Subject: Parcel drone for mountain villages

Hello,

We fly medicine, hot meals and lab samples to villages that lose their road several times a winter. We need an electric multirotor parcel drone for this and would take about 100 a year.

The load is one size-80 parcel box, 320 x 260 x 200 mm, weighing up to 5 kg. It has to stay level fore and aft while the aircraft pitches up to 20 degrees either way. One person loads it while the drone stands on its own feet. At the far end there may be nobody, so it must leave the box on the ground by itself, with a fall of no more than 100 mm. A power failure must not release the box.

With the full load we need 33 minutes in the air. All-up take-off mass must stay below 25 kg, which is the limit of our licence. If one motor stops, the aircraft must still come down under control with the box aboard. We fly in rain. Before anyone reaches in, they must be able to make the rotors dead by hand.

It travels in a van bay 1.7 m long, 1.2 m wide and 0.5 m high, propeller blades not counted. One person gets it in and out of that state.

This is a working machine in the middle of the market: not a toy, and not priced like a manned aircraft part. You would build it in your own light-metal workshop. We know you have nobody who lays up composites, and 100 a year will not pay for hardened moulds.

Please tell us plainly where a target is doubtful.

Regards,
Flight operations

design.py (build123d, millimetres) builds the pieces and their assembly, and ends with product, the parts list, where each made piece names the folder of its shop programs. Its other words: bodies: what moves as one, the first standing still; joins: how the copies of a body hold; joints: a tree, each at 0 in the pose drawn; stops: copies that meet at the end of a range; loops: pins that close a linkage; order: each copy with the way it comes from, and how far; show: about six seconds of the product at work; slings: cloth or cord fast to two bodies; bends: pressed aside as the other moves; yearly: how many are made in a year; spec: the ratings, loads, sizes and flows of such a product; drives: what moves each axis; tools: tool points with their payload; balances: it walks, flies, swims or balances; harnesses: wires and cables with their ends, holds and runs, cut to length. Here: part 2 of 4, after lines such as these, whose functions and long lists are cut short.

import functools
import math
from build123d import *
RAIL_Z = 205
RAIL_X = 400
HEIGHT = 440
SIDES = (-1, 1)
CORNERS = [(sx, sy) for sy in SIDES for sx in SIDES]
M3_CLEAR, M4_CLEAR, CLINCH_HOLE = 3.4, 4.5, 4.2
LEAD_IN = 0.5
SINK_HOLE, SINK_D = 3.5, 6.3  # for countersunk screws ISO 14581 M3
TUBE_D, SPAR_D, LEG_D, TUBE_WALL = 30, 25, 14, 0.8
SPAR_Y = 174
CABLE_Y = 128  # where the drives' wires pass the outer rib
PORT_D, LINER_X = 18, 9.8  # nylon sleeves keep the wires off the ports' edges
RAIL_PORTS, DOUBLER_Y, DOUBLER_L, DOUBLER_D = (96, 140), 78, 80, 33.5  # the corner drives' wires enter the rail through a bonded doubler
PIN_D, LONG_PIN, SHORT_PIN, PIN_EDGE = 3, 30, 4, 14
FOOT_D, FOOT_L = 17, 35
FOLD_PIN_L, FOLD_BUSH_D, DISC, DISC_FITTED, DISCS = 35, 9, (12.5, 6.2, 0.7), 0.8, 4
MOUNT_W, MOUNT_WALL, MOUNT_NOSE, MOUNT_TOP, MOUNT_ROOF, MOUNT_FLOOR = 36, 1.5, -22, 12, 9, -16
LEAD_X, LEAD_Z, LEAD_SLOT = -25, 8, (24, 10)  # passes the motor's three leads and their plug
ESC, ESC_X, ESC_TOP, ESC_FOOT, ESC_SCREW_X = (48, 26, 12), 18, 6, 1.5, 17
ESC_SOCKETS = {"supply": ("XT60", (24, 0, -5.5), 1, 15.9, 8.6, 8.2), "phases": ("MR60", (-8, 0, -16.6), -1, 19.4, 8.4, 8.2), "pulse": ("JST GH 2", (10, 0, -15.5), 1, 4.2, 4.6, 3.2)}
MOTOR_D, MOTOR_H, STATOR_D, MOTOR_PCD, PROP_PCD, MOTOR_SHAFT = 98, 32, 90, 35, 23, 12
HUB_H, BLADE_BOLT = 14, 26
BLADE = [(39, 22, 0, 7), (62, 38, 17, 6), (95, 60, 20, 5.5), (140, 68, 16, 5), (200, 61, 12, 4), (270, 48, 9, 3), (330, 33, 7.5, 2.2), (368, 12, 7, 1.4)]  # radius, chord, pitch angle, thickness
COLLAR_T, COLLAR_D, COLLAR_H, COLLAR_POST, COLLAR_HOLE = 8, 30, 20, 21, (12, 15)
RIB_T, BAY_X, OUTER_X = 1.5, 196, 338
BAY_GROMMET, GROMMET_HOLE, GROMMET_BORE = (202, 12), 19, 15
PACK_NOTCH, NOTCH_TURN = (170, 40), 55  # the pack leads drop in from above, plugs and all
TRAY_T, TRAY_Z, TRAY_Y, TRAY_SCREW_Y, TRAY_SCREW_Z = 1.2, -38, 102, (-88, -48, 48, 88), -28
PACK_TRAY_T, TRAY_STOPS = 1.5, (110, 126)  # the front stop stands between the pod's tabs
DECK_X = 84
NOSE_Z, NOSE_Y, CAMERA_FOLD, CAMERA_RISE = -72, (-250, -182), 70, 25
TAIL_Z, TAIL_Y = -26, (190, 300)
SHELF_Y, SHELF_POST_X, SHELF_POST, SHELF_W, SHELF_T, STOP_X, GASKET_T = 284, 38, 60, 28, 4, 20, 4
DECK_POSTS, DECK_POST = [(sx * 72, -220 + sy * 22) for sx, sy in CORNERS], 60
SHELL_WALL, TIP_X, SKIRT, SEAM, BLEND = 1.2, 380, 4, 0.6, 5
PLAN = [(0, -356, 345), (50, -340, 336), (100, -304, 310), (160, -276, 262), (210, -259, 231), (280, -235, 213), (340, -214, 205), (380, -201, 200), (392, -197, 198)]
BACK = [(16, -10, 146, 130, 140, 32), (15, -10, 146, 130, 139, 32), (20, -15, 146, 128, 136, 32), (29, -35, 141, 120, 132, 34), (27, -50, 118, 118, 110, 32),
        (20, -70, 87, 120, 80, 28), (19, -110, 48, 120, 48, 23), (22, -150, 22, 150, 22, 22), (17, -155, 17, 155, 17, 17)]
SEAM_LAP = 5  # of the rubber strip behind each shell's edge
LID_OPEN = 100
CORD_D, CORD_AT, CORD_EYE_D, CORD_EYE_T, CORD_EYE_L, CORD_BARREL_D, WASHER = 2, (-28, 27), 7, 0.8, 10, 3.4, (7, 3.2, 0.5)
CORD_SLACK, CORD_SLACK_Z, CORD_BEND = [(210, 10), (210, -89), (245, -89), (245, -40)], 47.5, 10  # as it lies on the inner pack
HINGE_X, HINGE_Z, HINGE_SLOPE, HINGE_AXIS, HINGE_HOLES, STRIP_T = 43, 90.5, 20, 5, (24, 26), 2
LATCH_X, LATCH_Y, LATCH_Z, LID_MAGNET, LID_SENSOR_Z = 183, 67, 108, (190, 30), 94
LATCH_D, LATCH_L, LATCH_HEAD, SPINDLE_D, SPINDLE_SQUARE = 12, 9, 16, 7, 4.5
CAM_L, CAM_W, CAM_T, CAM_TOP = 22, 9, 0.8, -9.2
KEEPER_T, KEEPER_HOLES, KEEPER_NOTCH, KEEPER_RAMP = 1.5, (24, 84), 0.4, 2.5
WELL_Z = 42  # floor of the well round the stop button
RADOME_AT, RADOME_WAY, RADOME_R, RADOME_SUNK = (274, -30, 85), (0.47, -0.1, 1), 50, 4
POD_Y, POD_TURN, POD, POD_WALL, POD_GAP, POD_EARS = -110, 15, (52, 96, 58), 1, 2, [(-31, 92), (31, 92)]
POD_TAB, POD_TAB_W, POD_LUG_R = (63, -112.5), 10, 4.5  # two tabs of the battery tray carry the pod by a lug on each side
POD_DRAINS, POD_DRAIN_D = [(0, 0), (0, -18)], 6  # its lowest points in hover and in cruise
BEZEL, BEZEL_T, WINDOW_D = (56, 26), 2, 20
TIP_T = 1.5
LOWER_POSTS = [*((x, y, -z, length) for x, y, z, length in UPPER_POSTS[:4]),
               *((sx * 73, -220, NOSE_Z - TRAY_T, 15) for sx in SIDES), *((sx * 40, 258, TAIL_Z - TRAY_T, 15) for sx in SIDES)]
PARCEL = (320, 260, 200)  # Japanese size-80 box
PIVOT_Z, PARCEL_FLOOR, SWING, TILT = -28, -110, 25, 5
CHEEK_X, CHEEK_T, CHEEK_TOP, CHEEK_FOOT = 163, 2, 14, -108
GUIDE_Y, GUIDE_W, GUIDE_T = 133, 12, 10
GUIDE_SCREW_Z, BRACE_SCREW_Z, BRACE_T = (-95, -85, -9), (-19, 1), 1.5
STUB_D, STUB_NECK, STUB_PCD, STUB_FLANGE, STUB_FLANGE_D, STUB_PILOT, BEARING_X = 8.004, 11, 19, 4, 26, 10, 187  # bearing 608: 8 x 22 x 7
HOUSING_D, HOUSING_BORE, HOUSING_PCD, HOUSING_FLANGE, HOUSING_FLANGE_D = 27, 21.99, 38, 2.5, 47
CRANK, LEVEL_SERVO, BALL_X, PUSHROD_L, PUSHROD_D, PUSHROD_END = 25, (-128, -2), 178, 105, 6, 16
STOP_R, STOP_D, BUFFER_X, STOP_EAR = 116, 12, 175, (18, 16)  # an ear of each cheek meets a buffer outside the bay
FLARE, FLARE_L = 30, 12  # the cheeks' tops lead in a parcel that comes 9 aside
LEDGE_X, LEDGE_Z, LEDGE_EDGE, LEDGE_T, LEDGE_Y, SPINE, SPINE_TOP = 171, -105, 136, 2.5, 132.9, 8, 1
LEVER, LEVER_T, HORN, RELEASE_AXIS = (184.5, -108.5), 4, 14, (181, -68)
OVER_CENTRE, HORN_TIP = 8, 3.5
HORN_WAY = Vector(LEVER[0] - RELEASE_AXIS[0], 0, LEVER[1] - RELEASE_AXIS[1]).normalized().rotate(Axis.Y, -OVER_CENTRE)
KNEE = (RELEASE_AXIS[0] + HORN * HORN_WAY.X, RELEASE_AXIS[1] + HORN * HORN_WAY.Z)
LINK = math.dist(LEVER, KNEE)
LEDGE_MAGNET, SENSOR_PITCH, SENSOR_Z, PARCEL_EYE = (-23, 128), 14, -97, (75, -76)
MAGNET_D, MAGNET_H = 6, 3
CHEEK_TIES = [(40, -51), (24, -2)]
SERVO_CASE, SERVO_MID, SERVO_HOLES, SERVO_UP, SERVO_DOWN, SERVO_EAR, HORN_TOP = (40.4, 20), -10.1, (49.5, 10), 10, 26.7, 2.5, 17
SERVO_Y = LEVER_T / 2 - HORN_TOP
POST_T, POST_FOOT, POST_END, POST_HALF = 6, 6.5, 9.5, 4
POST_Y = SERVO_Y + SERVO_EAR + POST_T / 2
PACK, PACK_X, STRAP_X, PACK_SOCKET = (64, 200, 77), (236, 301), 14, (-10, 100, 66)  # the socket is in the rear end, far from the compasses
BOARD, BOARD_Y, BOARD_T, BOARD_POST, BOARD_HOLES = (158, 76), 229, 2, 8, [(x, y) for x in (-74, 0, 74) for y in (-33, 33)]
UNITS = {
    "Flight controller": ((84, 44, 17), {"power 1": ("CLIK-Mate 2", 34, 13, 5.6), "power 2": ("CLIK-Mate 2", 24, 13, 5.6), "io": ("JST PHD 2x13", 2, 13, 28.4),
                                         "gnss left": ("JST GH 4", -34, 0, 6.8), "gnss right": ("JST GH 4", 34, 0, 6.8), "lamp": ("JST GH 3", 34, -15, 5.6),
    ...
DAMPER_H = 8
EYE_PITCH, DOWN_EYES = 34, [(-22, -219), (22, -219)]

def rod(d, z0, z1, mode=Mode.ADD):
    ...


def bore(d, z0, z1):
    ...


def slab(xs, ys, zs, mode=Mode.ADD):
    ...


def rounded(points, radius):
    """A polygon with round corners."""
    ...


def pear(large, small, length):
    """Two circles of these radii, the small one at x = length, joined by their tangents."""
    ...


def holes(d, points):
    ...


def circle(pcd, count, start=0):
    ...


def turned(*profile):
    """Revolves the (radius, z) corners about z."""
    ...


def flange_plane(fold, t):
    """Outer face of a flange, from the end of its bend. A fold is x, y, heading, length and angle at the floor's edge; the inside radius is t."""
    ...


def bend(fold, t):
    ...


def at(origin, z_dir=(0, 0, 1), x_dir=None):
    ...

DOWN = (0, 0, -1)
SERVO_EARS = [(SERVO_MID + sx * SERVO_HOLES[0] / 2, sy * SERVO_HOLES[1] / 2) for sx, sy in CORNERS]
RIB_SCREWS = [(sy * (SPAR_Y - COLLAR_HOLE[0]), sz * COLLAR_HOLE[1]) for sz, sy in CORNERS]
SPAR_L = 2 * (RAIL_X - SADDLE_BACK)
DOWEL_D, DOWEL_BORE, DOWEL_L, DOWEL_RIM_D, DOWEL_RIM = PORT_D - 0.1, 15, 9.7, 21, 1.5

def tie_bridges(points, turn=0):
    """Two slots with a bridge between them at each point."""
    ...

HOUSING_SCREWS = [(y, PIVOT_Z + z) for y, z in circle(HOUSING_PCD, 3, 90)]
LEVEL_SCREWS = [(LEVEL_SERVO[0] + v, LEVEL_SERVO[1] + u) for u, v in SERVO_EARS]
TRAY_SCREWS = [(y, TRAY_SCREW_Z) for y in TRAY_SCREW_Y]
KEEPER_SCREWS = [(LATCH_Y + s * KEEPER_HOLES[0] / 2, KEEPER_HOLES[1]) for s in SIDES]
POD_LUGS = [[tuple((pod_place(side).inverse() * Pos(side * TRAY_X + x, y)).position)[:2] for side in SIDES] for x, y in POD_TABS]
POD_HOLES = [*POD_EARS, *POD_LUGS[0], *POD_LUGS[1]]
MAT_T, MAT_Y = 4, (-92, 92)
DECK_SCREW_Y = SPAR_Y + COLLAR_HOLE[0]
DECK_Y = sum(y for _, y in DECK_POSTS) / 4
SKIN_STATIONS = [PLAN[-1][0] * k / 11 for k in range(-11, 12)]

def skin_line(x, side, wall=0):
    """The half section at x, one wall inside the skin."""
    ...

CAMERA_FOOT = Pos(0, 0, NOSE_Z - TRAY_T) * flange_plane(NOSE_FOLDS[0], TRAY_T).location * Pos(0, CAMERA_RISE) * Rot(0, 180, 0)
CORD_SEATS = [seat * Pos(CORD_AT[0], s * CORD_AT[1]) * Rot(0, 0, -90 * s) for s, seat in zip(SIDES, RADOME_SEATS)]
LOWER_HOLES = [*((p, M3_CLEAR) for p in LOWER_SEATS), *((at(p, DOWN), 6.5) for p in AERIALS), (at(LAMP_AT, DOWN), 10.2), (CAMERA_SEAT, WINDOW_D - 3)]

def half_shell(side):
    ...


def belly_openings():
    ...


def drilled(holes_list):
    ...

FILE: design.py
def seam_seal(end):
    """T-section strip along the nose (end 0) or tail (end -1): its web lies between the shells, its back laps behind both"""
    half = [(0, SEAM / 2), (SHELL_WALL, SEAM / 2), (SHELL_WALL - 0.2, SEAM_LAP), (SHELL_WALL + 1.3, SEAM_LAP), (SHELL_WALL + 1.5, SEAM / 2)]
    corners = [*((1, *p) for p in half), *((-1, *p) for p in half[::-1])]
    rim = lambda x, side, wall, z: sorted((Vector(v) for v in skin_line(x, side, wall).intersect(Plane.XY.offset(side * z))), key=lambda v: v.Y)[end]
    with BuildPart() as seal:
        add(Solid.make_loft([Wire.make_polygon([rim(x, *corner) for corner in corners]) for x in SKIN_STATIONS]))
        slab((-TIP_X, TIP_X), (-500, 500), (-20, 20), Mode.INTERSECT)
    return seal.part


def make_nose_seal():
    return seam_seal(0)


def make_tail_seal():
    return seam_seal(-1)


def make_lower_shell():
    with BuildPart() as shell:
        add(half_shell(-1))
        extrude(belly_openings(), amount=-200, mode=Mode.SUBTRACT)
        drilled(LOWER_HOLES)
    return shell.part


def make_tip_plate():
    nose, tail, half = *PLAN[-2][1:], BACK[-2][0]
    with BuildPart() as plate:
        with BuildSketch():
            with Locations(((nose + tail) / 2, 0)):
                RectangleRounded(tail - nose - 2, 2 * half, 18)
            holes(SPAR_D + 0.3, [(s * SPAR_Y, 0) for s in SIDES])
            with Locations(*((y, 0) for y in (0, *RAIL_PORTS))):
                SlotOverall(PORT_D + 14, PORT_D, mode=Mode.SUBTRACT)
        extrude(amount=TIP_T)
    return plate.part


def radome_body(wall):
    with BuildPart() as body:
        with Locations((0, 0, -RADOME_SUNK)):
            Sphere(RADOME_R - wall, arc_size1=0, align=(Align.CENTER, Align.CENTER, Align.MIN))
    return body.part


def make_radome():
    with BuildPart() as dome:
        add(radome_body(0))
        add(radome_body(POD_WALL), mode=Mode.SUBTRACT)
        split(bisect_by=Plane.XY)
    return dome.part


def pod_body(wall):
    """A blunt oval bowl, crown up."""
    a, b, h = (size - wall for size in POD)
    with BuildPart() as body:
        with BuildSketch(Plane.XZ):
            with BuildLine():
                Bezier((a, 0), (0.95 * a, 0.7 * h), (0.65 * a, h), (0, h))
                Polyline((0, h), (0, 0), (a, 0))
            make_face()
        revolve(axis=Axis.Z)
        scale(by=(1, b / a, 1))
    return body.part


def pod_rim():
    with BuildSketch() as lugs:
        Polygon(*POD_LUGS[0], (0, POD[0]), *POD_LUGS[1], (0, -POD[0]), align=None)
        offset(amount=POD_LUG_R)
    with BuildSketch() as rim:
        Ellipse(POD[0] + 1.5, POD[1] + 1.5)
        for x, y in POD_EARS:
            SlotCenterPoint((0.8 * x, 0.9 * y), (x, y), 13)
        add(lugs.sketch)
        fillet([v for v in rim.vertices() if abs(math.hypot(v.X / (POD[0] + 1.5), v.Y / (POD[1] + 1.5)) - 1) < 0.001], 5.5)
    return rim.sketch


def make_air_pod():
    """Fairing under the packs, drained at its crown."""
    with BuildPart() as pod:
        extrude(pod_rim(), amount=POD_WALL)
        add(pod_body(0))
        add(pod_body(POD_WALL), mode=Mode.SUBTRACT)
        with Locations(*POD_HOLES):
            bore(M3_CLEAR, 0, POD_WALL)
        with Locations(*POD_DRAINS):
            bore(POD_DRAIN_D, 0, POD[2] + 1)
    return pod.part


def make_camera_bezel():
    with BuildPart() as bezel:
        with BuildSketch():
            RectangleRounded(*BEZEL, 7)
            Circle((WINDOW_D + 0.3) / 2, mode=Mode.SUBTRACT)
        extrude(amount=BEZEL_T)
    return bezel.part


def make_camera_window():
    with BuildPart() as window:
        rod(WINDOW_D, 0, BEZEL_T)
    return window.part


def make_hinge_strip():
    """Spreads the hinges' torque over the skin"""
    with BuildPart() as strip:
        with BuildSketch():
            SlotCenterToCenter(2 * HINGE_X + HINGE_HOLES[0], 11)
            holes(M3_CLEAR, [(s * HINGE_X + k * HINGE_HOLES[0] / 2, 0) for s, k in CORNERS])
        extrude(amount=STRIP_T)
    return strip.part


KEEPER_Z = LATCH_Z + CAM_TOP


def make_latch_keeper():
    """The cam sweeps into the window, is drawn down by a ramp and clicks into the notch at the origin"""
    foot, seat = KEEPER_HOLES[1] - KEEPER_Z, CAM_W / 2 + 1
    half = [(seat, 0), (seat + 1, -KEEPER_NOTCH), (seat + 2.5, -KEEPER_NOTCH), (20, KEEPER_RAMP), (20, -5)]
    with BuildPart() as keeper:
        with BuildSketch():
            add(rounded([(24, 6), (-24, 6), (-24, -8), (-17, foot - 5), (17, foot - 5), (24, -8)], 3))
            Polygon(*half[::-1], *((-y, z) for y, z in half), align=None, mode=Mode.SUBTRACT)
            holes(M3_CLEAR, [(s * KEEPER_HOLES[0] / 2, foot) for s in SIDES])
        extrude(amount=KEEPER_T)
    return keeper.part


def make_latch_cam():
    """A leaf spring on the latch's square spindle"""
    with BuildPart() as cam:
        with BuildSketch() as leaf:
            Circle(CAM_W / 2)
            Rectangle(CAM_L, CAM_W, align=(Align.MIN, Align.CENTER))
            fillet(leaf.vertices().group_by(Axis.X)[-1], 2)
            Rectangle(SPINDLE_SQUARE + 0.1, SPINDLE_SQUARE + 0.1, mode=Mode.SUBTRACT)
        extrude(amount=CAM_T)
    return cam.part


# ---------------------------------------------------------------- cradle and release

CHEEK_Y = GUIDE_Y + GUIDE_T
CHEEK_OUT = CHEEK_X + CHEEK_T
GUIDE_MID = GUIDE_Y + GUIDE_T / 2
EAR_Z = [RELEASE_AXIS[1] - SERVO_MID + s * SERVO_HOLES[0] / 2 for s in SIDES]
POST_SCREWS = [(POST_Y, z + s * POST_FOOT) for s, z in zip(SIDES, EAR_Z)]
CHEEK_SENSOR_SCREWS = [(PARCEL_EYE[0] + s * SENSOR_PITCH / 2, PARCEL_EYE[1]) for s in SIDES]
GUIDE_SENSOR_Z = [SENSOR_Z + s * SENSOR_PITCH / 2 for s in SIDES]
CHEEK_SINKS = [(0, CRANK), *circle(STUB_PCD, 3, 90), *POST_SCREWS]
CHEEK_FOLDS = [(0, CRANK + 10, 90, 14, FLARE), *((s * 79, CHEEK_TOP, 90, 46, FLARE) for s in SIDES), (-STOP_R, CHEEK_TOP, 90, STOP_EAR[0], 90)]


def make_cradle_cheek():
    half = [(CHEEK_Y, CHEEK_FOOT), (CHEEK_Y, CHEEK_TOP), (18, CHEEK_TOP), (10, CHEEK_FOLDS[0][1])]
    windows = [[(44, 4), (126, 4), (126, -72)], [(92, -54), (126, -86), (126, -98), (92, -98)], [(36, -4), (74, -40), (36, -40)], [(26, -62), (58, -62), (58, -98), (26, -98)]]
    with BuildPart() as cheek:
        with BuildSketch():
            add(rounded([*half, *((-y, z) for y, z in half[::-1])], 3))
            for s in SIDES:
                for window in windows:
                    add(rounded([(s * y, z) for y, z in window], 4), mode=Mode.SUBTRACT)
            add(rounded([(-4, -22), (18, -22), (18, -98), (-4, -98)], 4), mode=Mode.SUBTRACT)
            holes(STUB_PILOT + 0.2, [(0, 0)])
            holes(M3_CLEAR, [(s * GUIDE_MID, z) for s in SIDES for z in GUIDE_SCREW_Z])
            holes(2, CHEEK_SENSOR_SCREWS)
            holes(6, [PARCEL_EYE])
            tie_bridges(CHEEK_TIES[:1])
            tie_bridges([(s * CHEEK_TIES[1][0], CHEEK_TIES[1][1]) for s in SIDES], 90)
        extrude(amount=CHEEK_T)
        with Locations(*(at((*p, 0), DOWN) for p in CHEEK_SINKS)):
            CounterSinkHole(SINK_HOLE / 2, SINK_D / 2, CHEEK_T, 90)
        for fold in CHEEK_FOLDS:
            bend(fold, CHEEK_T)
            with BuildSketch(flange_plane(fold, CHEEK_T)) as flange:
                Rectangle(fold[3], FLARE_L if fold[4] == FLARE else STOP_EAR[1], align=(Align.CENTER, Align.MIN))
                fillet(flange.vertices().group_by(Axis.Y)[-1], 3)
            extrude(amount=CHEEK_T)
    return cheek.part


def make_cradle_brace():
    low, high = BRACE_SCREW_Z
    with BuildPart() as brace:
        with BuildSketch():
            RectangleRounded(2 * CHEEK_X, high - low + 14, 3)
            with GridLocations(58, 0, 5, 1):
                SlotOverall(48, 18, mode=Mode.SUBTRACT)
            holes(M3_CLEAR, [(sx * (CHEEK_X - GUIDE_W / 2), sy * (high - low) / 2) for sx, sy in CORNERS])
        extrude(amount=BRACE_T)
    return brace.part


def make_parcel_guide():
    """Corner post; the parcel slides down its face at -y."""
    half = GUIDE_T / 2
    with BuildPart() as guide:
        with BuildSketch(Plane.YZ):
            Polygon((-half, CHEEK_FOOT), (half, CHEEK_FOOT), (half, CHEEK_TOP), (0, CHEEK_TOP), (-half, CHEEK_TOP - 9), align=None)
            holes(3, [(0, z) for z in GUIDE_SCREW_Z])
            holes(2, [(0, z) for z in GUIDE_SENSOR_Z])
        extrude(amount=GUIDE_W / 2, both=True)
        with Locations(*(at((0, 0, z), (0, 1, 0)) for z in BRACE_SCREW_Z)):
            bore(3, -half, half)
    return guide.part


def make_stub_shaft():
    seat, r, neck, rim = BEARING_X - CHEEK_OUT, STUB_D / 2, STUB_NECK / 2, STUB_FLANGE_D / 2
    with BuildPart() as shaft:
        turned((0, -1.5), (STUB_PILOT / 2 - LEAD_IN, -1.5), (STUB_PILOT / 2, -1), (STUB_PILOT / 2, 0), (rim, 0), (rim, STUB_FLANGE), (neck, STUB_FLANGE),
               (neck, seat), (r, seat), (r, seat + 7 - LEAD_IN), (r - LEAD_IN, seat + 7), (0, seat + 7))  # 8 k5 in bearing 608
        with Locations(*circle(STUB_PCD, 3, 90)):
            bore(3, 0, STUB_FLANGE)
    return shaft.part


HOUSING_SEAT = BEARING_X + 7 - BAY_X - RIB_T


def make_bearing_housing():
    mouth, r, seat = HOUSING_SEAT - 8, HOUSING_D / 2, HOUSING_BORE / 2
    with BuildPart() as housing:
        turned((9.5, HOUSING_FLANGE), (9.5, HOUSING_SEAT), (seat, HOUSING_SEAT), (seat, mouth + LEAD_IN), (seat + LEAD_IN, mouth), (r - LEAD_IN, mouth), (r, mouth + LEAD_IN),
               (r, 0), (HOUSING_FLANGE_D / 2, 0), (HOUSING_FLANGE_D / 2, HOUSING_FLANGE))  # 22 M7 for bearing 608
        with Locations(*circle(HOUSING_PCD, 3, 90)):
            bore(M3_CLEAR, 0, HOUSING_FLANGE)
    return housing.part


def make_pushrod():
    """M3 at both ends"""
    end = [(0, 0), (1.1, 0), (1.5, 0.4), (1.5, PUSHROD_END), (PUSHROD_D / 2, PUSHROD_END + 1.5)]
    with BuildPart() as part:
        turned(*((r, z - PUSHROD_L) for r, z in end), *((r, -z) for r, z in end[::-1]))
    return part.part


STOP_L, BUFFER_L = BAY_X - BUFFER_X, 8


def make_stop_post():
    with BuildPart() as post:
        turned((0, 0), (4.5, 0), (4.5, STOP_L - BUFFER_L), (3, STOP_L - BUFFER_L), (3, STOP_L - LEAD_IN), (3 - LEAD_IN, STOP_L), (0, STOP_L))
        bore(4, 0, 8)
        bore(3.3, 0, 10)
    return post.part


def make_stop_buffer():
    with BuildPart() as buffer:
        rod(STOP_D, 0, BUFFER_L)
        bore(6, 0, BUFFER_L)
    return buffer.part


def make_ledge():
    """Turns about y; the parcel lies on its truss at -x."""
    top, edge, half = PARCEL_FLOOR - LEDGE_Z, LEDGE_EDGE - LEDGE_X, SPINE / 2
    foot, pin = top - LEDGE_T, (LEVER[0] - LEDGE_X, 0, LEVER[1] - LEDGE_Z)
    with BuildPart() as ledge:
        with BuildSketch(Plane.XY.offset(foot)) as truss:
            with Locations(((edge + half) / 2, 0)):
                Rectangle(half - edge, 2 * LEDGE_Y)
            fillet(truss.vertices().group_by(Axis.X)[0], 4)
            for k in range(-3, 4):
                base, apex = (edge + 4, -half - 1) if k % 2 else (-half - 3, edge + 2)
                add(rounded([(base, 32 * k - 26), (base, 32 * k + 26), (apex, 32 * k)], 3.2), mode=Mode.SUBTRACT)
        extrude(amount=LEDGE_T)
        with BuildSketch(Plane.XY.offset(foot)) as spine:
            Rectangle(SPINE, 2 * LEDGE_Y)
            Rectangle(pin[0] + 4, LEVER_T, align=(Align.MIN, Align.CENTER))
            fillet([v for v in spine.vertices() if abs(v.X - half) < 0.01 and abs(v.Y) < LEVER_T], 3.2)
        extrude(amount=SPINE_TOP - foot)
        for s in SIDES:
            slab((-half, half), (s * (LEDGE_Y - 15), s * LEDGE_Y), (0, half))
        with Locations(*(at((0, s * LEDGE_Y, 0), (0, s, 0)) for s in SIDES)):
            bore(3, -9, 0)
            bore(2.5, -11, 0)
        with Locations(at(pin, (0, 1, 0))):
            bore(3, -LEVER_T, LEVER_T)
        with Locations(LEDGE_MAGNET):
            bore(MAGNET_D + 0.2, foot, top)  # magnet for the switch that reports it shut
    return ledge.part


BLOCK_T, BLOCK_FOOT, PIN_HOLE, LEDGE_BUSH = 9.6, 4, 4.1, (5.5, 8)


def make_hinge_block():
    back = CHEEK_OUT - LEDGE_X
    with BuildPart() as block:
        with BuildSketch() as profile:
            top = GUIDE_SCREW_Z[1] - LEDGE_Z + 5
            Polygon((back, -5), (5, -5), (5, 4.5), (back + BLOCK_FOOT, 4.5), (back + BLOCK_FOOT, top), (back, top), align=None)
            fillet([v for v in profile.vertices() if v.X > back + 1 and v.Y < 5], 2.2)
            Circle(LEDGE_BUSH[0] / 2, mode=Mode.SUBTRACT)  # H7, for a polymer sleeve bearing 4 x 5.5
        extrude(amount=BLOCK_T / 2, both=True)
        with Locations(*(at((back, z - LEDGE_Z, 0), (1, 0, 0)) for z in GUIDE_SCREW_Z[:2])):
            bore(M3_CLEAR, 0, BLOCK_FOOT)
    return block.part


def make_servo_post():
    """Stands on the cheek along x and takes one ear of a release servo; the case lies at -y."""
    back = CHEEK_OUT - RELEASE_AXIS[0]
    with BuildPart() as post:
        with BuildSketch():
            Polygon((back, -POST_HALF), (POST_END, -POST_HALF), (POST_END, POST_HALF), (3, POST_FOOT + 3.5), (back, POST_FOOT + 3.5), align=None)
            holes(3, [(s * SERVO_HOLES[1] / 2, 0) for s in SIDES])
        extrude(amount=POST_T / 2, both=True)
        with Locations(at((back, POST_FOOT, 0), (1, 0, 0))):
            bore(3, 0, 8)
            bore(2.5, 0, 10)
    return post.part


HORN_STOP, HORN_STOP_TOP = KNEE[0] + HORN_TIP - RELEASE_AXIS[0], LEVER_T / 2 - 0.5 - POST_Y


def make_horn_stop():
    """The lower servo post; the shut horn rests on its lug"""
    with BuildPart() as post:
        add(make_servo_post())
        slab((HORN_STOP, POST_END), (-POST_HALF, POST_HALF), (POST_T / 2, HORN_STOP_TOP))
    return post.part


LINK_T = 3.8


def make_release_link():
    with BuildPart() as link:
        with BuildSketch():
            with Locations((LINK / 2, 0)):
                SlotCenterToCenter(LINK, 8)
            holes(PIN_HOLE, [(0, 0), (LINK, 0)])
        extrude(amount=LINK_T)
    return link.part


def make_power_board():
    with BuildPart() as board:
        with BuildSketch():
            RectangleRounded(*BOARD, 3)
            holes(3.2, BOARD_HOLES)
        extrude(amount=BOARD_T)
    return board.part


PAD_T = 3


def make_foam_pad():
    """Double-sided foam under a cased unit"""
    with BuildPart() as pad:
        with BuildSketch():
            RectangleRounded(16, 22, 2)
        extrude(amount=PAD_T)
    return pad.part


# ---------------------------------------------------------------- bought units

def make_motor_base():
    with BuildPart() as base:
        turned((8, 0), (30, 0), (44, 3), (44, 4.5), (22, 4.5), (22, 7), (15, 7), (15, 26), (12, 26), (12, 3), (8, 3))
        with BuildSketch():
            with PolarLocations(36, 10):
                SlotOverall(16, 9, rotation=90)
        extrude(amount=5, mode=Mode.SUBTRACT)
        with Locations(*circle(MOTOR_PCD, 4, 45)):
            bore(4, 0, 7)
        with BuildSketch():  # the rubber sleeve of the three leads plugs the mount's slot
            with Locations((LEAD_X, 0)):
                SlotOverall(*LEAD_SLOT, rotation=90)
        extrude(amount=LEAD_Z - MOUNT_TOP)
    return base.part


def make_motor_windings():
    with BuildPart() as stator:
        with BuildSketch(Plane.XY.offset(9)):
            Circle(STATOR_D / 2)
            Circle(15, mode=Mode.SUBTRACT)
            with PolarLocations(STATOR_D / 2 - 4, 36):
                Rectangle(12, 1.6, mode=Mode.SUBTRACT)
            holes(14, circle(50, 6))
        extrude(amount=13)
    return stator.part


def make_motor_bearing():
    with BuildPart() as bearing:  # 6901
        rod(24, 0, 6)
        bore(MOTOR_SHAFT + 0.06, 0, 6)
    return bearing.part


def make_motor_bell():
    r, inner, shaft = MOTOR_D / 2, STATOR_D / 2 + 0.4, MOTOR_SHAFT / 2
    with BuildPart() as bell:
        turned((0, 1), (shaft + 1, 1), (shaft + 1, 2.9), (shaft, 2.9), (shaft, 26.1), (8, 26.1), (8, 26.5), (17, 26.5), (20, 29.5), (inner, 24.5), (inner, 5.5), (r - 1, 5.5),
               (r, 6.5), (r, 25), (r - 2, 26.5), (20, MOTOR_H), (5, MOTOR_H), (5, MOTOR_H + 2.5), (4.5, MOTOR_H + 3), (0, MOTOR_H + 3))
        with Locations(*circle(66, 8)):
            bore(18, 23, MOTOR_H)
        with Locations(*circle(PROP_PCD, 4, 45)):
            bore(3, 26, MOTOR_H)
    return bell.part


def make_propeller_hub():
    with BuildPart() as hub:
        with BuildSketch(Plane.XY, Plane.XY.offset(HUB_H - 3)):
            add(pear(17, 11, BLADE_BOLT))
            add(pear(17, 11, BLADE_BOLT), rotation=180)
        extrude(amount=3)
        rod(28, 0, HUB_H)
        with GridLocations(2 * BLADE_BOLT, 0, 2, 1):
            rod(6, 0, HUB_H)
            rod(10, HUB_H, HUB_H + 3)
        bore(10.05, 0, 4)
        with Locations(*circle(PROP_PCD, 4, 45)):
            bore(3.2, 0, HUB_H)
            bore(6, HUB_H - 3, HUB_H)
    return hub.part


def make_blade_ccw():
    """Lifts when it turns anticlockwise, seen from above."""
    with BuildPart() as part:
        for radius, chord, pitch, thick in BLADE:
            sweep = -16 * (radius / BLADE[-1][0]) ** 4
            with BuildSketch(Plane.YZ.offset(radius)):
                with Locations((sweep, HUB_H / 2)):
                    Ellipse(chord / 2, thick / 2, rotation=pitch)
        loft()
        with BuildSketch(Plane.XY.offset(3)):
            with Locations((BLADE_BOLT, 0)):
                Circle(11.5)
                Rectangle(BLADE[0][0] - BLADE_BOLT, 23, align=(Align.MIN, Align.CENTER))
                Circle(3, mode=Mode.SUBTRACT)
        extrude(amount=HUB_H - 6)
    return part.part


def make_blade_cw():
    return mirror(make_blade_ccw(), Plane.XZ)


def make_speed_controller():
    with BuildPart() as esc:
        Box(*ESC, align=(Align.CENTER, Align.CENTER, Align.MAX))
        fillet(esc.edges().filter_by(Axis.Z), 2)
        slab((ESC_SOCKETS["phases"][1][0], ESC_SOCKETS["pulse"][1][0]), (-11, 11), (-21.5, -ESC[2]))
        for _, (x, y, z), way, width, height, depth in ESC_SOCKETS.values():
            slab((x, x - way * depth), (y - width / 2, y + width / 2), (z - height / 2, z + height / 2), Mode.SUBTRACT)
        with Locations(at(ESC_SOCKETS["supply"][1], (1, 0, 0), (0, 1, 0))), GridLocations(7.2, 0, 2, 1):
            rod(3.5, -ESC_SOCKETS["supply"][-1], -0.5)
        with GridLocations(2 * ESC_SCREW_X, 0, 2, 1):
            bore(2.9, -ESC_FOOT, 0)
            bore(5.6, -ESC[2], -ESC_FOOT)
    return esc.part


def make_foot():
    with BuildPart() as foot:
        Sphere(FOOT_D / 2)
        rod(FOOT_D, 0, FOOT_L - FOOT_D / 2)
        bore(LEG_D + 0.05, 0, FOOT_L)
    return foot.part


def make_servo_case():
    length, width = SERVO_CASE
    with BuildPart() as case:
        with BuildSketch(Plane.XY.offset(-SERVO_DOWN)):
            with Locations((SERVO_MID, 0)):
                RectangleRounded(length, width, 1)
        extrude(amount=SERVO_DOWN + SERVO_UP)
        with BuildSketch():
            with Locations((SERVO_MID, 0)):
                RectangleRounded(55.5, width, 1.6)
            holes(M3_CLEAR, SERVO_EARS)
        extrude(amount=SERVO_EAR)
        rod(13, SERVO_UP, SERVO_UP + 1.6)
        with Locations((-8, 0)):
            rod(10, SERVO_UP, SERVO_UP + 1.6)
        bore(6, SERVO_UP - 6, SERVO_UP + 1.6)
    return case.part


def servo_horn(reach):
    """The output spline with its aluminium arm and centre screw."""
    with BuildPart() as horn:
        with BuildSketch(Plane.XY.offset(HORN_TOP - 4)):
            add(pear(6, HORN_TIP, reach))
            holes(3, [(reach, 0)])
        extrude(amount=4)
        rod(9, SERVO_UP + 1.7, HORN_TOP)
        rod(5.9, SERVO_UP - 5.9, HORN_TOP)
        rod(5.4, HORN_TOP, HORN_TOP + 0.6)
    return horn.part


def make_level_horn():
    return servo_horn(CRANK)


def make_release_horn():
    return servo_horn(HORN)


def make_rod_end():
    with BuildPart() as body:
        with Locations(Plane.XZ):
            rod(12, -2.25, 2.25)
        rod(6.5, -21, -5)
        with BuildSketch(Plane.XY.offset(-21)):
            RegularPolygon(3.5, 6, major_radius=False)
        extrude(amount=3)
        bore(3, -21, -11)
        Sphere(4, mode=Mode.SUBTRACT)
    return body.part


def make_rod_end_ball():
    with BuildPart() as ball:
        Sphere(3.97)
        Box(8, 6, 8, mode=Mode.INTERSECT)
        with Locations(Plane.XZ):
            bore(3.02, -3, 3)
    return ball.part


def ring(outside, inside, length):
    with BuildPart() as part:
        rod(outside, 0, length)
        bore(inside, 0, length)
    return part.part


def make_bearing_outer():
    return ring(22, 12.6, 7)


def make_bearing_inner():
    return ring(12.5, 8, 7)


def make_battery():
    x, y, z = PACK_SOCKET
    with BuildPart() as pack:
        Box(*PACK, align=(Align.CENTER, Align.CENTER, Align.MIN))
        fillet(pack.edges(), 4)
        slab((x - 10.7, x + 10.7), (y - 10.2, y), (z - 5.2, z + 5.2), Mode.SUBTRACT)  # XT90
        with Locations(*(at((x + s * 5.5, y, z), (0, 1, 0)) for s in SIDES)):
            rod(6, -10.2, -0.5)
    return pack.part


def make_battery_strap():
    """Closes round a pack, its tray and the tray's end stops."""
    low, end = -MAT_T - PACK_TRAY_T, TRAY_Y + PACK_TRAY_T
    half = [(end, low), (end, 15), (PACK[1] / 2, PACK[2])]
    with BuildPart() as strap:
        with BuildSketch(Plane.YZ):
            inside = rounded([*half, *((-y, z) for y, z in half[::-1])], 2.4)
            add(inside)
            offset(amount=1.2)
            add(inside, mode=Mode.SUBTRACT)
        extrude(amount=10, both=True)
        slab((-12, 12), (-60, -44), (PACK[2], PACK[2] + 3))
    return strap.part


def unit(name):
    size, sockets = UNITS[name]
    with BuildPart() as case:
        Box(*size, align=(Align.CENTER, Align.CENTER, Align.MIN))
        fillet(case.edges().filter_by(Axis.Z), 2.5)
        chamfer(case.edges().group_by(Axis.Z)[-1], 0.6)
        for plug, x, y, width in sockets.values():
            with Locations((x, y, size[2])):
                Box(width, min(width, 6), 2 if plug == "U.FL" else 9.4, mode=Mode.SUBTRACT)
    return case.part


def make_flight_controller():
    return unit("Flight controller")


def make_link_computer():
    with BuildPart() as case:
        add(unit("Link computer"))
        with Locations((-8, 7, UNITS["Link computer"][0][2])):
            with GridLocations(6, 0, 10, 1):
                Box(3.5, 34, 10, mode=Mode.SUBTRACT)  # cooling fins
    return case.part


def make_lte_modem():
    return unit("LTE modem")


def make_id_beacon():
    return unit("ID beacon")


def make_telemetry_radio():
    return unit("Telemetry radio")


def make_receiver():
    return unit("Receiver")


def make_damper():
    with BuildPart() as damper:
        turned((0, 0), (5, 0), (5, 1), (3.5, 2), (5, DAMPER_H / 2), (3.5, DAMPER_H - 2), (5, DAMPER_H - 1), (5, DAMPER_H), (0, DAMPER_H))
    return damper.part


def eye_case(height):
    with BuildPart() as case:
        with BuildSketch():
            SlotCenterToCenter(EYE_PITCH, 9)
            holes(M3_CLEAR, [(s * EYE_PITCH / 2, 0) for s in SIDES])
        extrude(amount=3)
        with BuildSketch():
            RectangleRounded(26, 26, 3)
        extrude(amount=height)
    return case.part


def make_camera():
    with BuildPart() as camera:
        add(eye_case(16))
        rod(12, 16, 23)
        rod(15, 23, 29)
        bore(10, 28, 29)
    return camera.part


def make_rangefinder():
    with BuildPart() as finder:
        add(eye_case(30))
        with GridLocations(11, 0, 2, 1):
            bore(9, 28, 30)
    return finder.part


def make_gnss_receiver():
    """A puck on a wedge foot that keeps it level on the lid's slope."""
    with BuildPart() as puck:
        with Locations(Location((0, 0, 15), (0, -25, 0))):
            rod(50, 0, 14)
            rod(28, -25, 0)
        split(bisect_by=Plane.XY)
    return puck.part


def make_sensor():
    """Potted case of the Hall switches and of the parcel eye."""
    with BuildPart() as case:
        with BuildSketch():
            RectangleRounded(20, 8, 1)
            holes(2.2, [(s * SENSOR_PITCH / 2, 0) for s in SIDES])
        extrude(amount=6)
    return case.part


def hexagon(across, z0, z1):
    with BuildSketch(Plane.XY.offset(z0)) as section:
        RegularPolygon(across / 2, 6, major_radius=False)
    return section.sketch, z1 - z0


def make_aerial_jack(barrel):
    """SMA bulkhead jack; the panel lies above z = 0."""
    with BuildPart() as jack:
        extrude(*hexagon(8, -2, 0))
        slab((-3, 3), (-3, 3), (-9, -2))
        rod(6.35, 0, barrel)
    return jack.part


def nut(across, d, height):
    with BuildPart() as part:
        extrude(*hexagon(across, 0, height))
        bore(d, 0, height)
    return part.part


def make_aerial_nut():
    return nut(8, 6.35, 2)


def whip(length, angle=0):
    """Rubber aerial on an SMA plug, with a knuckle."""
    knuckle = 11
    with BuildPart() as aerial:
        rod(10, 0, knuckle)
        with Locations(Location((0, 0, knuckle), (0, angle, 0))):
            Sphere(5.2)
            Cone(4.6, 2.6, length - knuckle, align=(Align.CENTER, Align.CENTER, Align.MIN))
        bore(6.35, 0, 7.5)
    return aerial.part


SHELF_Z = TAIL_Z + SHELF_POST


def make_down_aerial():
    return whip(116)


def make_side_aerial():
    return whip(120, 86)


def make_tail_aerial():
    return whip(HEIGHT - RAIL_Z - SHELF_Z - SHELF_T - 2)


def make_lamp():
    with BuildPart() as lamp:
        rod(21, 0, 12)
        fillet(lamp.edges().sort_by(Axis.Z)[-1], 9)
        rod(10, -6, 0)
    return lamp.part


def make_lamp_nut():
    return nut(13, 10, 3)


def make_stop_button():
    with BuildPart() as button:
        turned((0, -26), (7, -26), (7, -15), (8, -15), (8, 0), (9, 0), (9, 1.2), (8.2, 2), (6, 2), (6, 6.5), (5.5, 7), (0, 7))
        with GridLocations(8, 0, 2, 1):
            slab((-0.25, 0.25), (-1.4, 1.4), (-31, -26))
    return button.part


def make_stop_nut():
    return nut(18, 16, 3)


def hinge_leaf(way, spans):
    with BuildPart() as leaf:
        slab((-17, 17), (way * (HINGE_AXIS + 0.3), way * 19), (0, 3))
        fillet(leaf.edges().filter_by(Axis.Z).sort_by(lambda e: way * e.center().Y)[-2:], 3)
        for span in spans:
            slab(span, (0, way * (HINGE_AXIS + 1)), (0.5, 3))
            with Locations(at((0, 0, HINGE_AXIS), (1, 0, 0))):
                rod(2 * HINGE_AXIS - 1, *span)
        with Locations(*((s * HINGE_HOLES[0] / 2, way * HINGE_HOLES[1] / 2) for s in SIDES)):
            bore(M3_CLEAR, 0, 3)
    return leaf.part


def make_hinge_base():
    with BuildPart() as base:
        add(hinge_leaf(-1, [(-17, -7.1), (7.1, 17)]))
        with Locations(at((0, 0, HINGE_AXIS), (1, 0, 0))):
            rod(4, -8, 8)
        with BuildSketch(Plane.YZ):  # the open leaf meets this horn
            face = [Vector(r, 3 - HINGE_AXIS).rotate(Axis.Z, LID_OPEN) + Vector(0, HINGE_AXIS) for r in (7, 11)]
            Polygon((-12, 2), (-6, 2), (-5.5, 9), *((p.X, p.Y) for p in face), align=None)
        extrude(amount=4, both=True)
    return base.part


def make_hinge_leaf():
    with BuildPart() as leaf:
        add(hinge_leaf(1, [(-7, 7)]))
        with Locations(at((0, 0, HINGE_AXIS), (1, 0, 0))):
            bore(4.04, -8, 8)
    return leaf.part

def cord_eyes(side):
    """On the latch keeper's front screw, and under the radome; their x runs along the barrel, toward the nose."""
    return [at((side * (BAY_X + RIB_T + KEEPER_T), *KEEPER_SCREWS[0]), (side, 0, 0), (0, -1, 0)), CORD_SEATS[side > 0] * Pos(0, 0, -SHELL_WALL) * Rot(180, 0, 0)]


def make_lid_cord(side):
    ends = [Plane(eye * at((CORD_EYE_L, 0, CORD_BARREL_D / 2 + 0.2), (1, 0, 0))) for eye in cord_eyes(side)]
    with BuildPart() as cord:
        with BuildLine():
            first, last = (end.offset(CORD_BEND).origin for end in ends)
            FilletPolyline(ends[0].origin, first, *((side * x, y, CORD_SLACK_Z) for x, y in CORD_SLACK), last, ends[1].origin, radius=CORD_BEND)
        with BuildSketch(ends[0]):
            Circle(CORD_D / 2)
        sweep()
        with Locations(*ends):
            rod(CORD_BARREL_D, -CORD_EYE_L / 2, 0.5)
        with Locations(*cord_eyes(side)):
            slab((0, CORD_EYE_L), (-CORD_BARREL_D / 2, CORD_BARREL_D / 2), (0, CORD_EYE_T))
            rod(CORD_EYE_D, 0, CORD_EYE_T)
            bore(WASHER[1], 0, CORD_EYE_T)
    return cord.part


def make_latch_housing():
    """The lug under it stops the cam at locked and at open."""
    with BuildPart() as housing:
        rod(LATCH_HEAD, 0, 2.5)
        rod(LATCH_D, -LATCH_L, 0)
        with BuildSketch(Plane.XY.offset(-LATCH_L)):
            Circle(LATCH_D / 2 - 0.2)
            Circle(CAM_W / 2 + 0.2, mode=Mode.SUBTRACT)
            with Locations((-CAM_W / 2, -CAM_W / 2)):
                Rectangle(LATCH_D, LATCH_D, align=Align.MIN, mode=Mode.SUBTRACT)
        extrude(amount=-2)
        bore(SPINDLE_D + 0.06, -LATCH_L, 2.5)
    return housing.part


def make_latch_knob():
    """The wing lies across the aircraft when it is locked."""
    half, tip = SPINDLE_SQUARE / 2, CAM_TOP - CAM_T + 0.1
    with BuildPart() as knob:
        with BuildSketch(Plane.XZ):
            add(rounded([(-7, 3), (7, 3), (12, 13), (-12, 13)], 2))
        extrude(amount=2, both=True)
        rod(LATCH_HEAD, 2.55, 5)
        rod(SPINDLE_D, CAM_TOP, 3)
        slab((-half, half), (-half, half), (tip, CAM_TOP))
        bore(3, tip, tip + 7)
    return knob.part


def grommet_section():
    r, hole, lip = GROMMET_HOLE / 2, GROMMET_BORE / 2, GROMMET_HOLE / 2 + 2
    with BuildSketch(Plane.YZ) as section:
        Polygon((hole, -RIB_T - 2), (lip, -RIB_T - 2), (lip, -RIB_T), (r, -RIB_T), (r, 0), (lip, 0), (lip, 2), (hole, 2), align=None)
        fillet(section.vertices().group_by(Axis.X)[-1], 0.8)
    return section.sketch


def make_grommet():
    with BuildPart() as grommet:
        revolve(grommet_section(), Axis.Z)
    return grommet.part


def make_edge_trim():
    """Lines the notch for the pack leads, which opens toward x."""
    with BuildPart() as trim:
        revolve(grommet_section(), Axis.Z, 180)
        for turn in (0, 180):
            extrude(grommet_section().rotate(Axis.Z, turn), amount=12, dir=(1, 0, 0))
    return trim.part


def make_dowel_liner():
    return ring(DOWEL_BORE - 0.05, DOWEL_BORE - 2, 12)


def make_port_liner():
    return ring(PORT_D - 0.05, PORT_D - 2, 8)


def make_parcel():
    with BuildPart() as parcel:
        Box(*PARCEL, align=(Align.CENTER, Align.CENTER, Align.MIN))
        fillet(parcel.edges(), 3)
        slab(*((3 - size / 2, size / 2 - 3) for size in PARCEL[:2]), (3, PARCEL[2] - 3), Mode.SUBTRACT)
        slab((3 - PARCEL[0] / 2, PARCEL[0] / 2 - 3), (-0.5, 0.5), (10, PARCEL[2]), Mode.SUBTRACT)  # seam of the top flaps
    return parcel.part


# ---------------------------------------------------------------- standard parts

HEADS = {("ISO4762", 2): (3.8, 2, 1.5), ("ISO4762", 3): (5.5, 3, 2.5), ("ISO7380", 2.5): (4.7, 1.4, 1.5), ("ISO7380", 3): (5.7, 1.65, 2), ("ISO7380", 4): (7.6, 2.2, 2.5)}


@functools.cache
def make_screw(name):
    standard, size = name.split(" M")
    d, length = map(float, size.split("x"))
    head, height, key = HEADS[standard, d]
    with BuildPart() as screw:
        rod(head, 0, height)
        fillet(screw.edges().sort_by(Axis.Z)[-1], height * (0.85 if standard == "ISO7380" else 0.1))
        rod(d, -length, 0)
        extrude(*hexagon(key, height * 0.45, height), mode=Mode.SUBTRACT)
    return screw.part


def make_sunk_screw(length):
    """ISO 14581 M3; its origin is the middle of the head's top."""
    with BuildPart() as screw:
        turned((0, -length), (1.5, -length), (1.5, 1.5 - SINK_D / 2), (2.75, 2.75 - SINK_D / 2), (2.75, 0), (0, 0))
        extrude(*hexagon(2.4, -1, 0), mode=Mode.SUBTRACT)
    return screw.part


def make_shoulder_screw(d, length, thread, thread_l):
    with BuildPart() as screw:
        rod(d - 0.03, 0, length)
        rod(thread, -thread_l, 0)
        rod(1.5 * d + 1, length, length + 0.75 * d)
        extrude(*hexagon(d / 2, length + 0.35 * d, length + 0.75 * d), mode=Mode.SUBTRACT)
    return screw.part


def make_lock_nut(d):
    across, body, height = {3: (5.5, 2.4, 4), 5: (8, 4.7, 6.2)}[d]
    with BuildPart() as part:
        extrude(*hexagon(across, 0, body))
        rod(across - 0.5, body, height)
        bore(d, 0, height)
    return part.part


@functools.cache
def make_clinch_nut():
    with BuildPart() as part:
        turned((1.5, -0.9), (CLINCH_HOLE / 2, -0.9), (CLINCH_HOLE / 2, 0), (3.15, 0), (3.15, 1.5), (1.5, 1.5))
    return part.part


def make_post(length):
    """Male-female hexagon standoff M3."""
    with BuildPart() as post:
        extrude(*hexagon(5.5, 0, length))
        rod(3, -6, 0)
        bore(3, max(2, length - 8), length)
    return post.part


def make_pin(d, length):
    with BuildPart() as pin:
        rod(d, 0, length)
        chamfer(pin.edges().filter_by(GeomType.CIRCLE), 0.2)
    return pin.part


def make_spring_pin(length):
    with BuildPart() as pin:
        add(make_pin(PIN_D, length))
        bore(PIN_D - 1.2, 0, length)
        slab((-0.15, 0.15), (-PIN_D, 0), (0, length), Mode.SUBTRACT)
    return pin.part


def make_disc_spring():
    outside, inside, sheet = DISC
    with BuildPart() as disc:
        turned((outside / 2, 0), (outside / 2, sheet), (inside / 2, DISC_FITTED), (inside / 2, DISC_FITTED - sheet))
    return disc.part


def make_o_ring(inside, cord):
    with BuildPart() as part:
        Torus((inside + cord) / 2, cord / 2)
    return part.part


# ---------------------------------------------------------------- where each copy stands, in the order of assembly

AIR = Pos(0, 0, RAIL_Z)
CRADLE = Pos(0, 0, PIVOT_Z) * Rot(TILT, 0, 0)
UP, FLIP = (0, 0, 1), Rot(180, 0, 0)
HAND = {-1: "left", 1: "right"}
PLACES, BODIES, JOINS = {}, {"frame": []}, []


def new(name, place, body="frame", **joins):
    """Lists one more copy of a piece, with its joins (glue="Spar-1"), and gives its name."""
    PLACES.setdefault(name, []).append(AIR * place)
    copy = f"{name}-{len(PLACES[name])}"
    BODIES.setdefault(body, []).append(copy)
    JOINS.extend([copy, other, how] for how, other in joins.items())
    return copy


def point(place, *xyz):
    return [round(v, 3) + 0 for v in (AIR * place * Pos(*(xyz or (0, 0, 0)))).position]


def toward(place, way=UP):
    return [round(v, 5) + 0 for v in (place * Pos(way)).position - place.position]


def put(steps, copies, way, travel):
    steps.append({"put": copies, "from": list(way), "travel": travel})


def fit(steps, name, place, body="frame", way=UP, travel=30, **joins):
    """A new copy that comes to its place from the side way, in its own axes."""
    copy = new(name, place, body, **joins)
    put(steps, [copy], toward(place, way), travel)
    return copy


def fit_all(steps, name, places, body="frame", travel=10, **joins):
    """Like copies that come in side by side, each along its own z."""
    places = list(places)
    put(steps, [new(name, place, body, **joins) for place in places], toward(places[0]), travel)


def screw(steps, name, places, body="frame"):
    """Screws, shoulder screws and standoffs that have no lock nut go in with threadlocker."""
    fit_all(steps, name, places, body, int(name.split("x")[-1]) + 1)


def clinch(steps, sheet, places):
    fit_all(steps, "Clinch nut", places, travel=3, press=sheet)


def aside(steps, name, way, travel):
    """The steps of a group that is built on the bench and then put in."""
    steps.append({"group": name, "steps": []})
    put(steps, ["@" + name], way, travel)
    return steps[-2]["steps"]


def across(x, points, way):
    """Places at these (y, z) on the plane at x, their z toward way along x."""
    return [at((x, y, z), (way, 0, 0), (0, 1, 0)) for y, z in points]


def plate(side, x, thickness):
    """A plate that stands fore and aft with its inner face at x."""
    return Plane.YZ.offset(x if side > 0 else -x - thickness).location


def fit_collars(steps, side, x, lugs):
    for k, end in enumerate(SIDES):
        place = at((side * (x + COLLAR_T / 2), end * SPAR_Y, 0), (side, 0, 0), (0, lugs * end, 0))
        collar = fit(steps, "Collar", place, travel=RAIL_X - x, glue=f"Spar-{k + 1}")
        fit(steps, "Spar pin", place * at((LONG_PIN / 2, 0, 0), (-1, 0, 0)), travel=35, press=collar)


def fit_rib(steps, name, side, x, grommets, nuts, face):
    """The nuts sit on its inner (face -1) or outer face."""
    bench = aside(steps, f"{HAND[side]} {name.lower()}", (side, 0, 0), RAIL_X - x)
    rib = fit(bench, name, plate(side, x, RIB_T))
    clinch(bench, rib, across(side * (x + RIB_T * (face > 0)), nuts, side * face))
    for place in across(side * (x + RIB_T), grommets, side):
        fit(bench, "Grommet", place, travel=8, snap=rib)
    if name == "Bay rib":
        fit(bench, "Edge trim", plate(side, x, RIB_T) * Pos(*PACK_NOTCH, RIB_T) * Rot(0, 0, NOTCH_TURN), way=(1, 0, 0), glue=rib)
    fit_collars(steps, side, x + RIB_T, -1)
    for place in across(side * x, RIB_SCREWS, -side):
        screw(steps, "Button screw M3x8", [place])


def inner_frame(steps):
    """Collars and ribs slide on; each collar is pinned to its hole in the spar before its glue sets."""
    fit_all(steps, "Spar", across(-SPAR_L / 2, [(end * SPAR_Y, 0) for end in SIDES], 1))
    for side in SIDES:
        fit_collars(steps, side, DECK_X, 1)
        fit_rib(steps, "Bay rib", side, BAY_X, [BAY_GROMMET], HOUSING_SCREWS + TRAY_SCREWS + KEEPER_SCREWS + LEVEL_SCREWS * (side < 0), -1)
        fit_rib(steps, "Outer rib", side, OUTER_X, [(s * CABLE_Y, 0) for s in SIDES], TRAY_SCREWS, 1)


def fit_unit(steps, name, place, base, pads=((0, 0),)):
    """A cased unit on pads of double-sided foam."""
    stuck = [fit(steps, "Foam pad", place * Pos(*p, -PAD_T), travel=10, glue=base) for p in pads]
    copy = fit(steps, name, place, travel=15)
    JOINS.extend([copy, pad, "glue"] for pad in stuck)


def fit_posts(steps, posts, way):
    for x, y, z, length in posts:
        fit(steps, f"Standoff {length}", at((x, y, z), way), travel=8)


DECK_Z = NOSE_Z + DECK_POST + TRAY_T
UNIT_PLACES = {
    "Link computer": Pos(-22, -216, NOSE_Z + PAD_T), "LTE modem": Pos(45, -216, NOSE_Z + PAD_T), "Flight controller": Pos(0, DECK_Y, DECK_Z + DAMPER_H),
    "ID beacon": Pos(-57, DECK_Y, DECK_Z + PAD_T), "Telemetry radio": Pos(-54, SHELF_Y - 1, TAIL_Z + PAD_T), "Receiver": Pos(54, SHELF_Y - 1, TAIL_Z + PAD_T),
}
EYE_PLACES = [CAMERA_FOOT, *(at((*p, NOSE_Z - TRAY_T), DOWN, (0, 1, 0)) for p in DOWN_EYES)]


def screw_tray(steps, end):
    for s, side in CORNERS:
        screw(steps, "Button screw M3x8", across(side * (DECK_X - TRAY_T), [(end * DECK_SCREW_Y, s * COLLAR_HOLE[1])], -side))


def nose(steps):
    bench = aside(steps, "nose tray", (0, -1, 0), 40)
    tray = fit(bench, "Nose tray", Pos(0, 0, NOSE_Z - TRAY_T))
    clinch(bench, tray, (at((*p, NOSE_Z - TRAY_T), DOWN) for p in DECK_POSTS))
    clinch(bench, tray, (Pos(*p[:2], NOSE_Z) for p in LOWER_POSTS[4:6]))
    for name, place in zip(("Camera", "Camera", "Rangefinder"), EYE_PLACES):
        clinch(bench, tray, (place * Pos(s * EYE_PITCH / 2, 0, -TRAY_T) * FLIP for s in SIDES))
        fit(bench, name, place)
        screw(bench, "Button screw M3x6", (place * Pos(s * EYE_PITCH / 2, 0, 3) for s in SIDES))
    screw_tray(steps, -1)
    fit_unit(steps, "Link computer", UNIT_PLACES["Link computer"], tray, [(-30, 0), (22, 0)])
    fit_unit(steps, "LTE modem", UNIT_PLACES["LTE modem"], tray)
    fit_posts(steps, [(*p, NOSE_Z, DECK_POST) for p in DECK_POSTS], UP)
    deck = fit(steps, "Avionics deck", Pos(0, DECK_Y, DECK_Z - TRAY_T), travel=40)
    screw(steps, "Button screw M3x6", (Pos(*p, DECK_Z) for p in DECK_POSTS))
    dampers = [fit(steps, "Damper", Pos(sx * 34, DECK_Y + sy * 15, DECK_Z), glue=deck) for sx, sy in CORNERS]
    controller = fit(steps, "Flight controller", UNIT_PLACES["Flight controller"])
    JOINS.extend([controller, damper, "glue"] for damper in dampers)
    fit_unit(steps, "ID beacon", UNIT_PLACES["ID beacon"], deck)


def fit_jack(steps, place, panel, name="Aerial jack"):
    """A bulkhead jack whose nut stands on the panel's outer face at place."""
    fit(steps, name, place * Pos(0, 0, -panel), way=DOWN, travel=12)
    fit(steps, "Aerial nut", place, travel=12)


BOARD_PLACE = Pos(0, BOARD_Y, TAIL_Z + BOARD_POST)
SHELF_TOP = Pos(0, SHELF_Y, SHELF_Z + SHELF_T)


def tail(steps):
    bench = aside(steps, "tail tray", (0, 1, 0), 40)
    tray = fit(bench, "Tail tray", Pos(0, 0, TAIL_Z - TRAY_T))
    board_posts, shelf_posts = [(x, BOARD_Y + y) for x, y in BOARD_HOLES], [(s * SHELF_POST_X, SHELF_Y) for s in SIDES]
    clinch(bench, tray, (at((*p, TAIL_Z - TRAY_T), DOWN) for p in board_posts + shelf_posts))
    clinch(bench, tray, (Pos(*p[:2], TAIL_Z) for p in LOWER_POSTS[6:]))
    screw_tray(steps, 1)
    fit_posts(steps, [(*p, TAIL_Z, BOARD_POST) for p in board_posts], UP)
    fit(steps, "Power board", BOARD_PLACE, travel=50)
    screw(steps, "Button screw M3x6", (BOARD_PLACE * Pos(*p, BOARD_T) for p in BOARD_HOLES))
    for name in ("Telemetry radio", "Receiver"):
        fit_unit(steps, name, UNIT_PLACES[name], tray)
    fit_posts(steps, [(*p, TAIL_Z, SHELF_POST) for p in shelf_posts], UP)
    bench = aside(steps, "tail shelf", UP, 40)
    shelf = fit(bench, "Tail shelf", SHELF_TOP * Pos(0, 0, -SHELF_T))
    fit(bench, "Stop button", SHELF_TOP * Pos(STOP_X, 0), travel=35)
    fit(bench, "Stop button nut", SHELF_TOP * Pos(STOP_X, 0, -SHELF_T) * FLIP, travel=35)
    fit_jack(bench, SHELF_TOP, SHELF_T, "Long aerial jack")
    fit(bench, "Well gasket", Pos(0, SHELF_Y, (SHELF_Z + SHELF_T + WELL_Z - SHELL_WALL - GASKET_T) / 2), glue=shelf)
    screw(steps, "Button screw M3x10", (SHELF_TOP * Pos(s * SHELF_POST_X, 0) for s in SIDES))


def cradle_side(side):
    """Both sides of the cradle are the same assembly."""
    return CRADLE * Rot(0, 0, 90 - 90 * side)


RELEASE_SERVO = at((RELEASE_AXIS[0], SERVO_Y, RELEASE_AXIS[1]), (0, 1, 0), DOWN)
RELEASE_HORN = at(RELEASE_SERVO.position, (0, 1, 0), HORN_WAY)
RELEASE_PINS = [at((x, LEVER_T / 2, z), (0, 1, 0), (LEVER[0] - KNEE[0], 0, LEVER[1] - KNEE[1])) for x, z in (KNEE, LEVER)]
LEDGE_AXIS = Pos(LEDGE_X, 0, LEDGE_Z)
LEDGE_SENSOR = at((CHEEK_X - GUIDE_W, GUIDE_MID, SENSOR_Z), (-1, 0, 0), UP)


def fit_sensor(steps, name, place, body="frame", screw_length=8):
    fit(steps, name, place, body, travel=10)
    screw(steps, f"Cap screw M2x{screw_length}", (place * Pos(s * SENSOR_PITCH / 2, 0, 6) for s in SIDES), body)


def cradle_half(steps, side):
    here, hand = cradle_side(side), HAND[side]
    inside, outside = (lambda points: [here * p for p in across(CHEEK_X, points, -1)]), (lambda points, off=0: [here * p for p in across(CHEEK_OUT + off, points, 1)])
    fit(steps, "Cradle cheek", here * plate(1, CHEEK_X, CHEEK_T), "cradle")
    fit_all(steps, "Stub shaft", outside([(0, 0)]), "cradle")
    screw(steps, "Sunk screw M3x6", inside(circle(STUB_PCD, 3, 90)), "cradle")
    bench = aside(steps, f"{hand} release servo", toward(here, (1, 0, 0)), 30)
    put(bench, [new("Release servo", here * RELEASE_SERVO, "cradle"), new("Release horn", here * RELEASE_HORN, f"{hand} horn")], UP, 10)
    for name, s, z in zip(("Horn stop", "Servo post"), SIDES, EAR_Z):
        fit(bench, name, here * at((RELEASE_AXIS[0], POST_Y, z), (0, -s, 0), (1, 0, 0)), "cradle", (0, 1, 0))
    screw(bench, "Button screw M3x8", (here * RELEASE_SERVO * Pos(p) * FLIP for p in SERVO_EARS), "cradle")
    screw(steps, "Sunk screw M3x8", inside(POST_SCREWS), "cradle")
    if side > 0:
        fit_sensor(steps, "Parcel sensor", *outside([PARCEL_EYE]), "cradle")
    bench = aside(steps, f"{hand} ledge", toward(here, (1, 0, 0)), 45)
    ledge = fit(bench, "Ledge", here * LEDGE_AXIS, f"{hand} ledge")
    fit(bench, "Magnet", here * LEDGE_AXIS * Pos(*LEDGE_MAGNET, PARCEL_FLOOR - LEDGE_Z) * FLIP, f"{hand} ledge", glue=ledge)
    for end in SIDES:
        place = here * LEDGE_AXIS * at((0, end * GUIDE_MID, 0), (0, -1, 0), (1, 0, 0))
        block = fit(bench, "Hinge block", place, "cradle", (0, 0, -end))
        fit(bench, "Ledge bush", place * Pos(0, 0, -LEDGE_BUSH[1] / 2), "cradle", (0, 0, -end), press=block)
        fit(bench, "Ledge pin", here * LEDGE_AXIS * at((0, end * LEDGE_Y, 0), (0, end, 0)), f"{hand} ledge")
        fit(steps, "Parcel guide", here * Pos(CHEEK_X - GUIDE_W / 2, end * GUIDE_MID) * Rot(0, 0, 90 - 90 * end), "cradle", (-end, 0, 0))
        screw(steps, "Cap screw M3x16", outside([(end * GUIDE_MID, z) for z in GUIDE_SCREW_Z[:2]], BLOCK_FOOT), "cradle")
        screw(steps, "Button screw M3x10", outside([(end * GUIDE_MID, GUIDE_SCREW_Z[2])]), "cradle")
    fit_sensor(steps, "Hall switch", here * LEDGE_SENSOR, "cradle", 12)
    fit(steps, "Release link", here * RELEASE_PINS[0] * Pos(0, 0, (LEVER_T - LINK_T) / 2), f"{hand} link", travel=10)
    for place, body in zip(RELEASE_PINS, ("horn", "ledge")):
        fit(steps, "Link pin", here * place, f"{hand} {body}", travel=10)


LEVEL_X = BAY_X + RIB_T + SERVO_EAR
LEVEL_CASE = at((-LEVEL_X, *LEVEL_SERVO), (1, 0, 0), UP)
LEVEL_HORN = LEVEL_CASE * Rot(0, 0, TILT)
BALLS = [(LEVEL_HORN * Pos(CRANK, 0, LEVEL_X - BALL_X)).position, (CRADLE * Pos(-BALL_X, 0, CRANK)).position]
ROD_ENDS = [at(a, a - b, (a - b).cross(Vector(1, 0, 0))) for a, b in (BALLS, BALLS[::-1])]
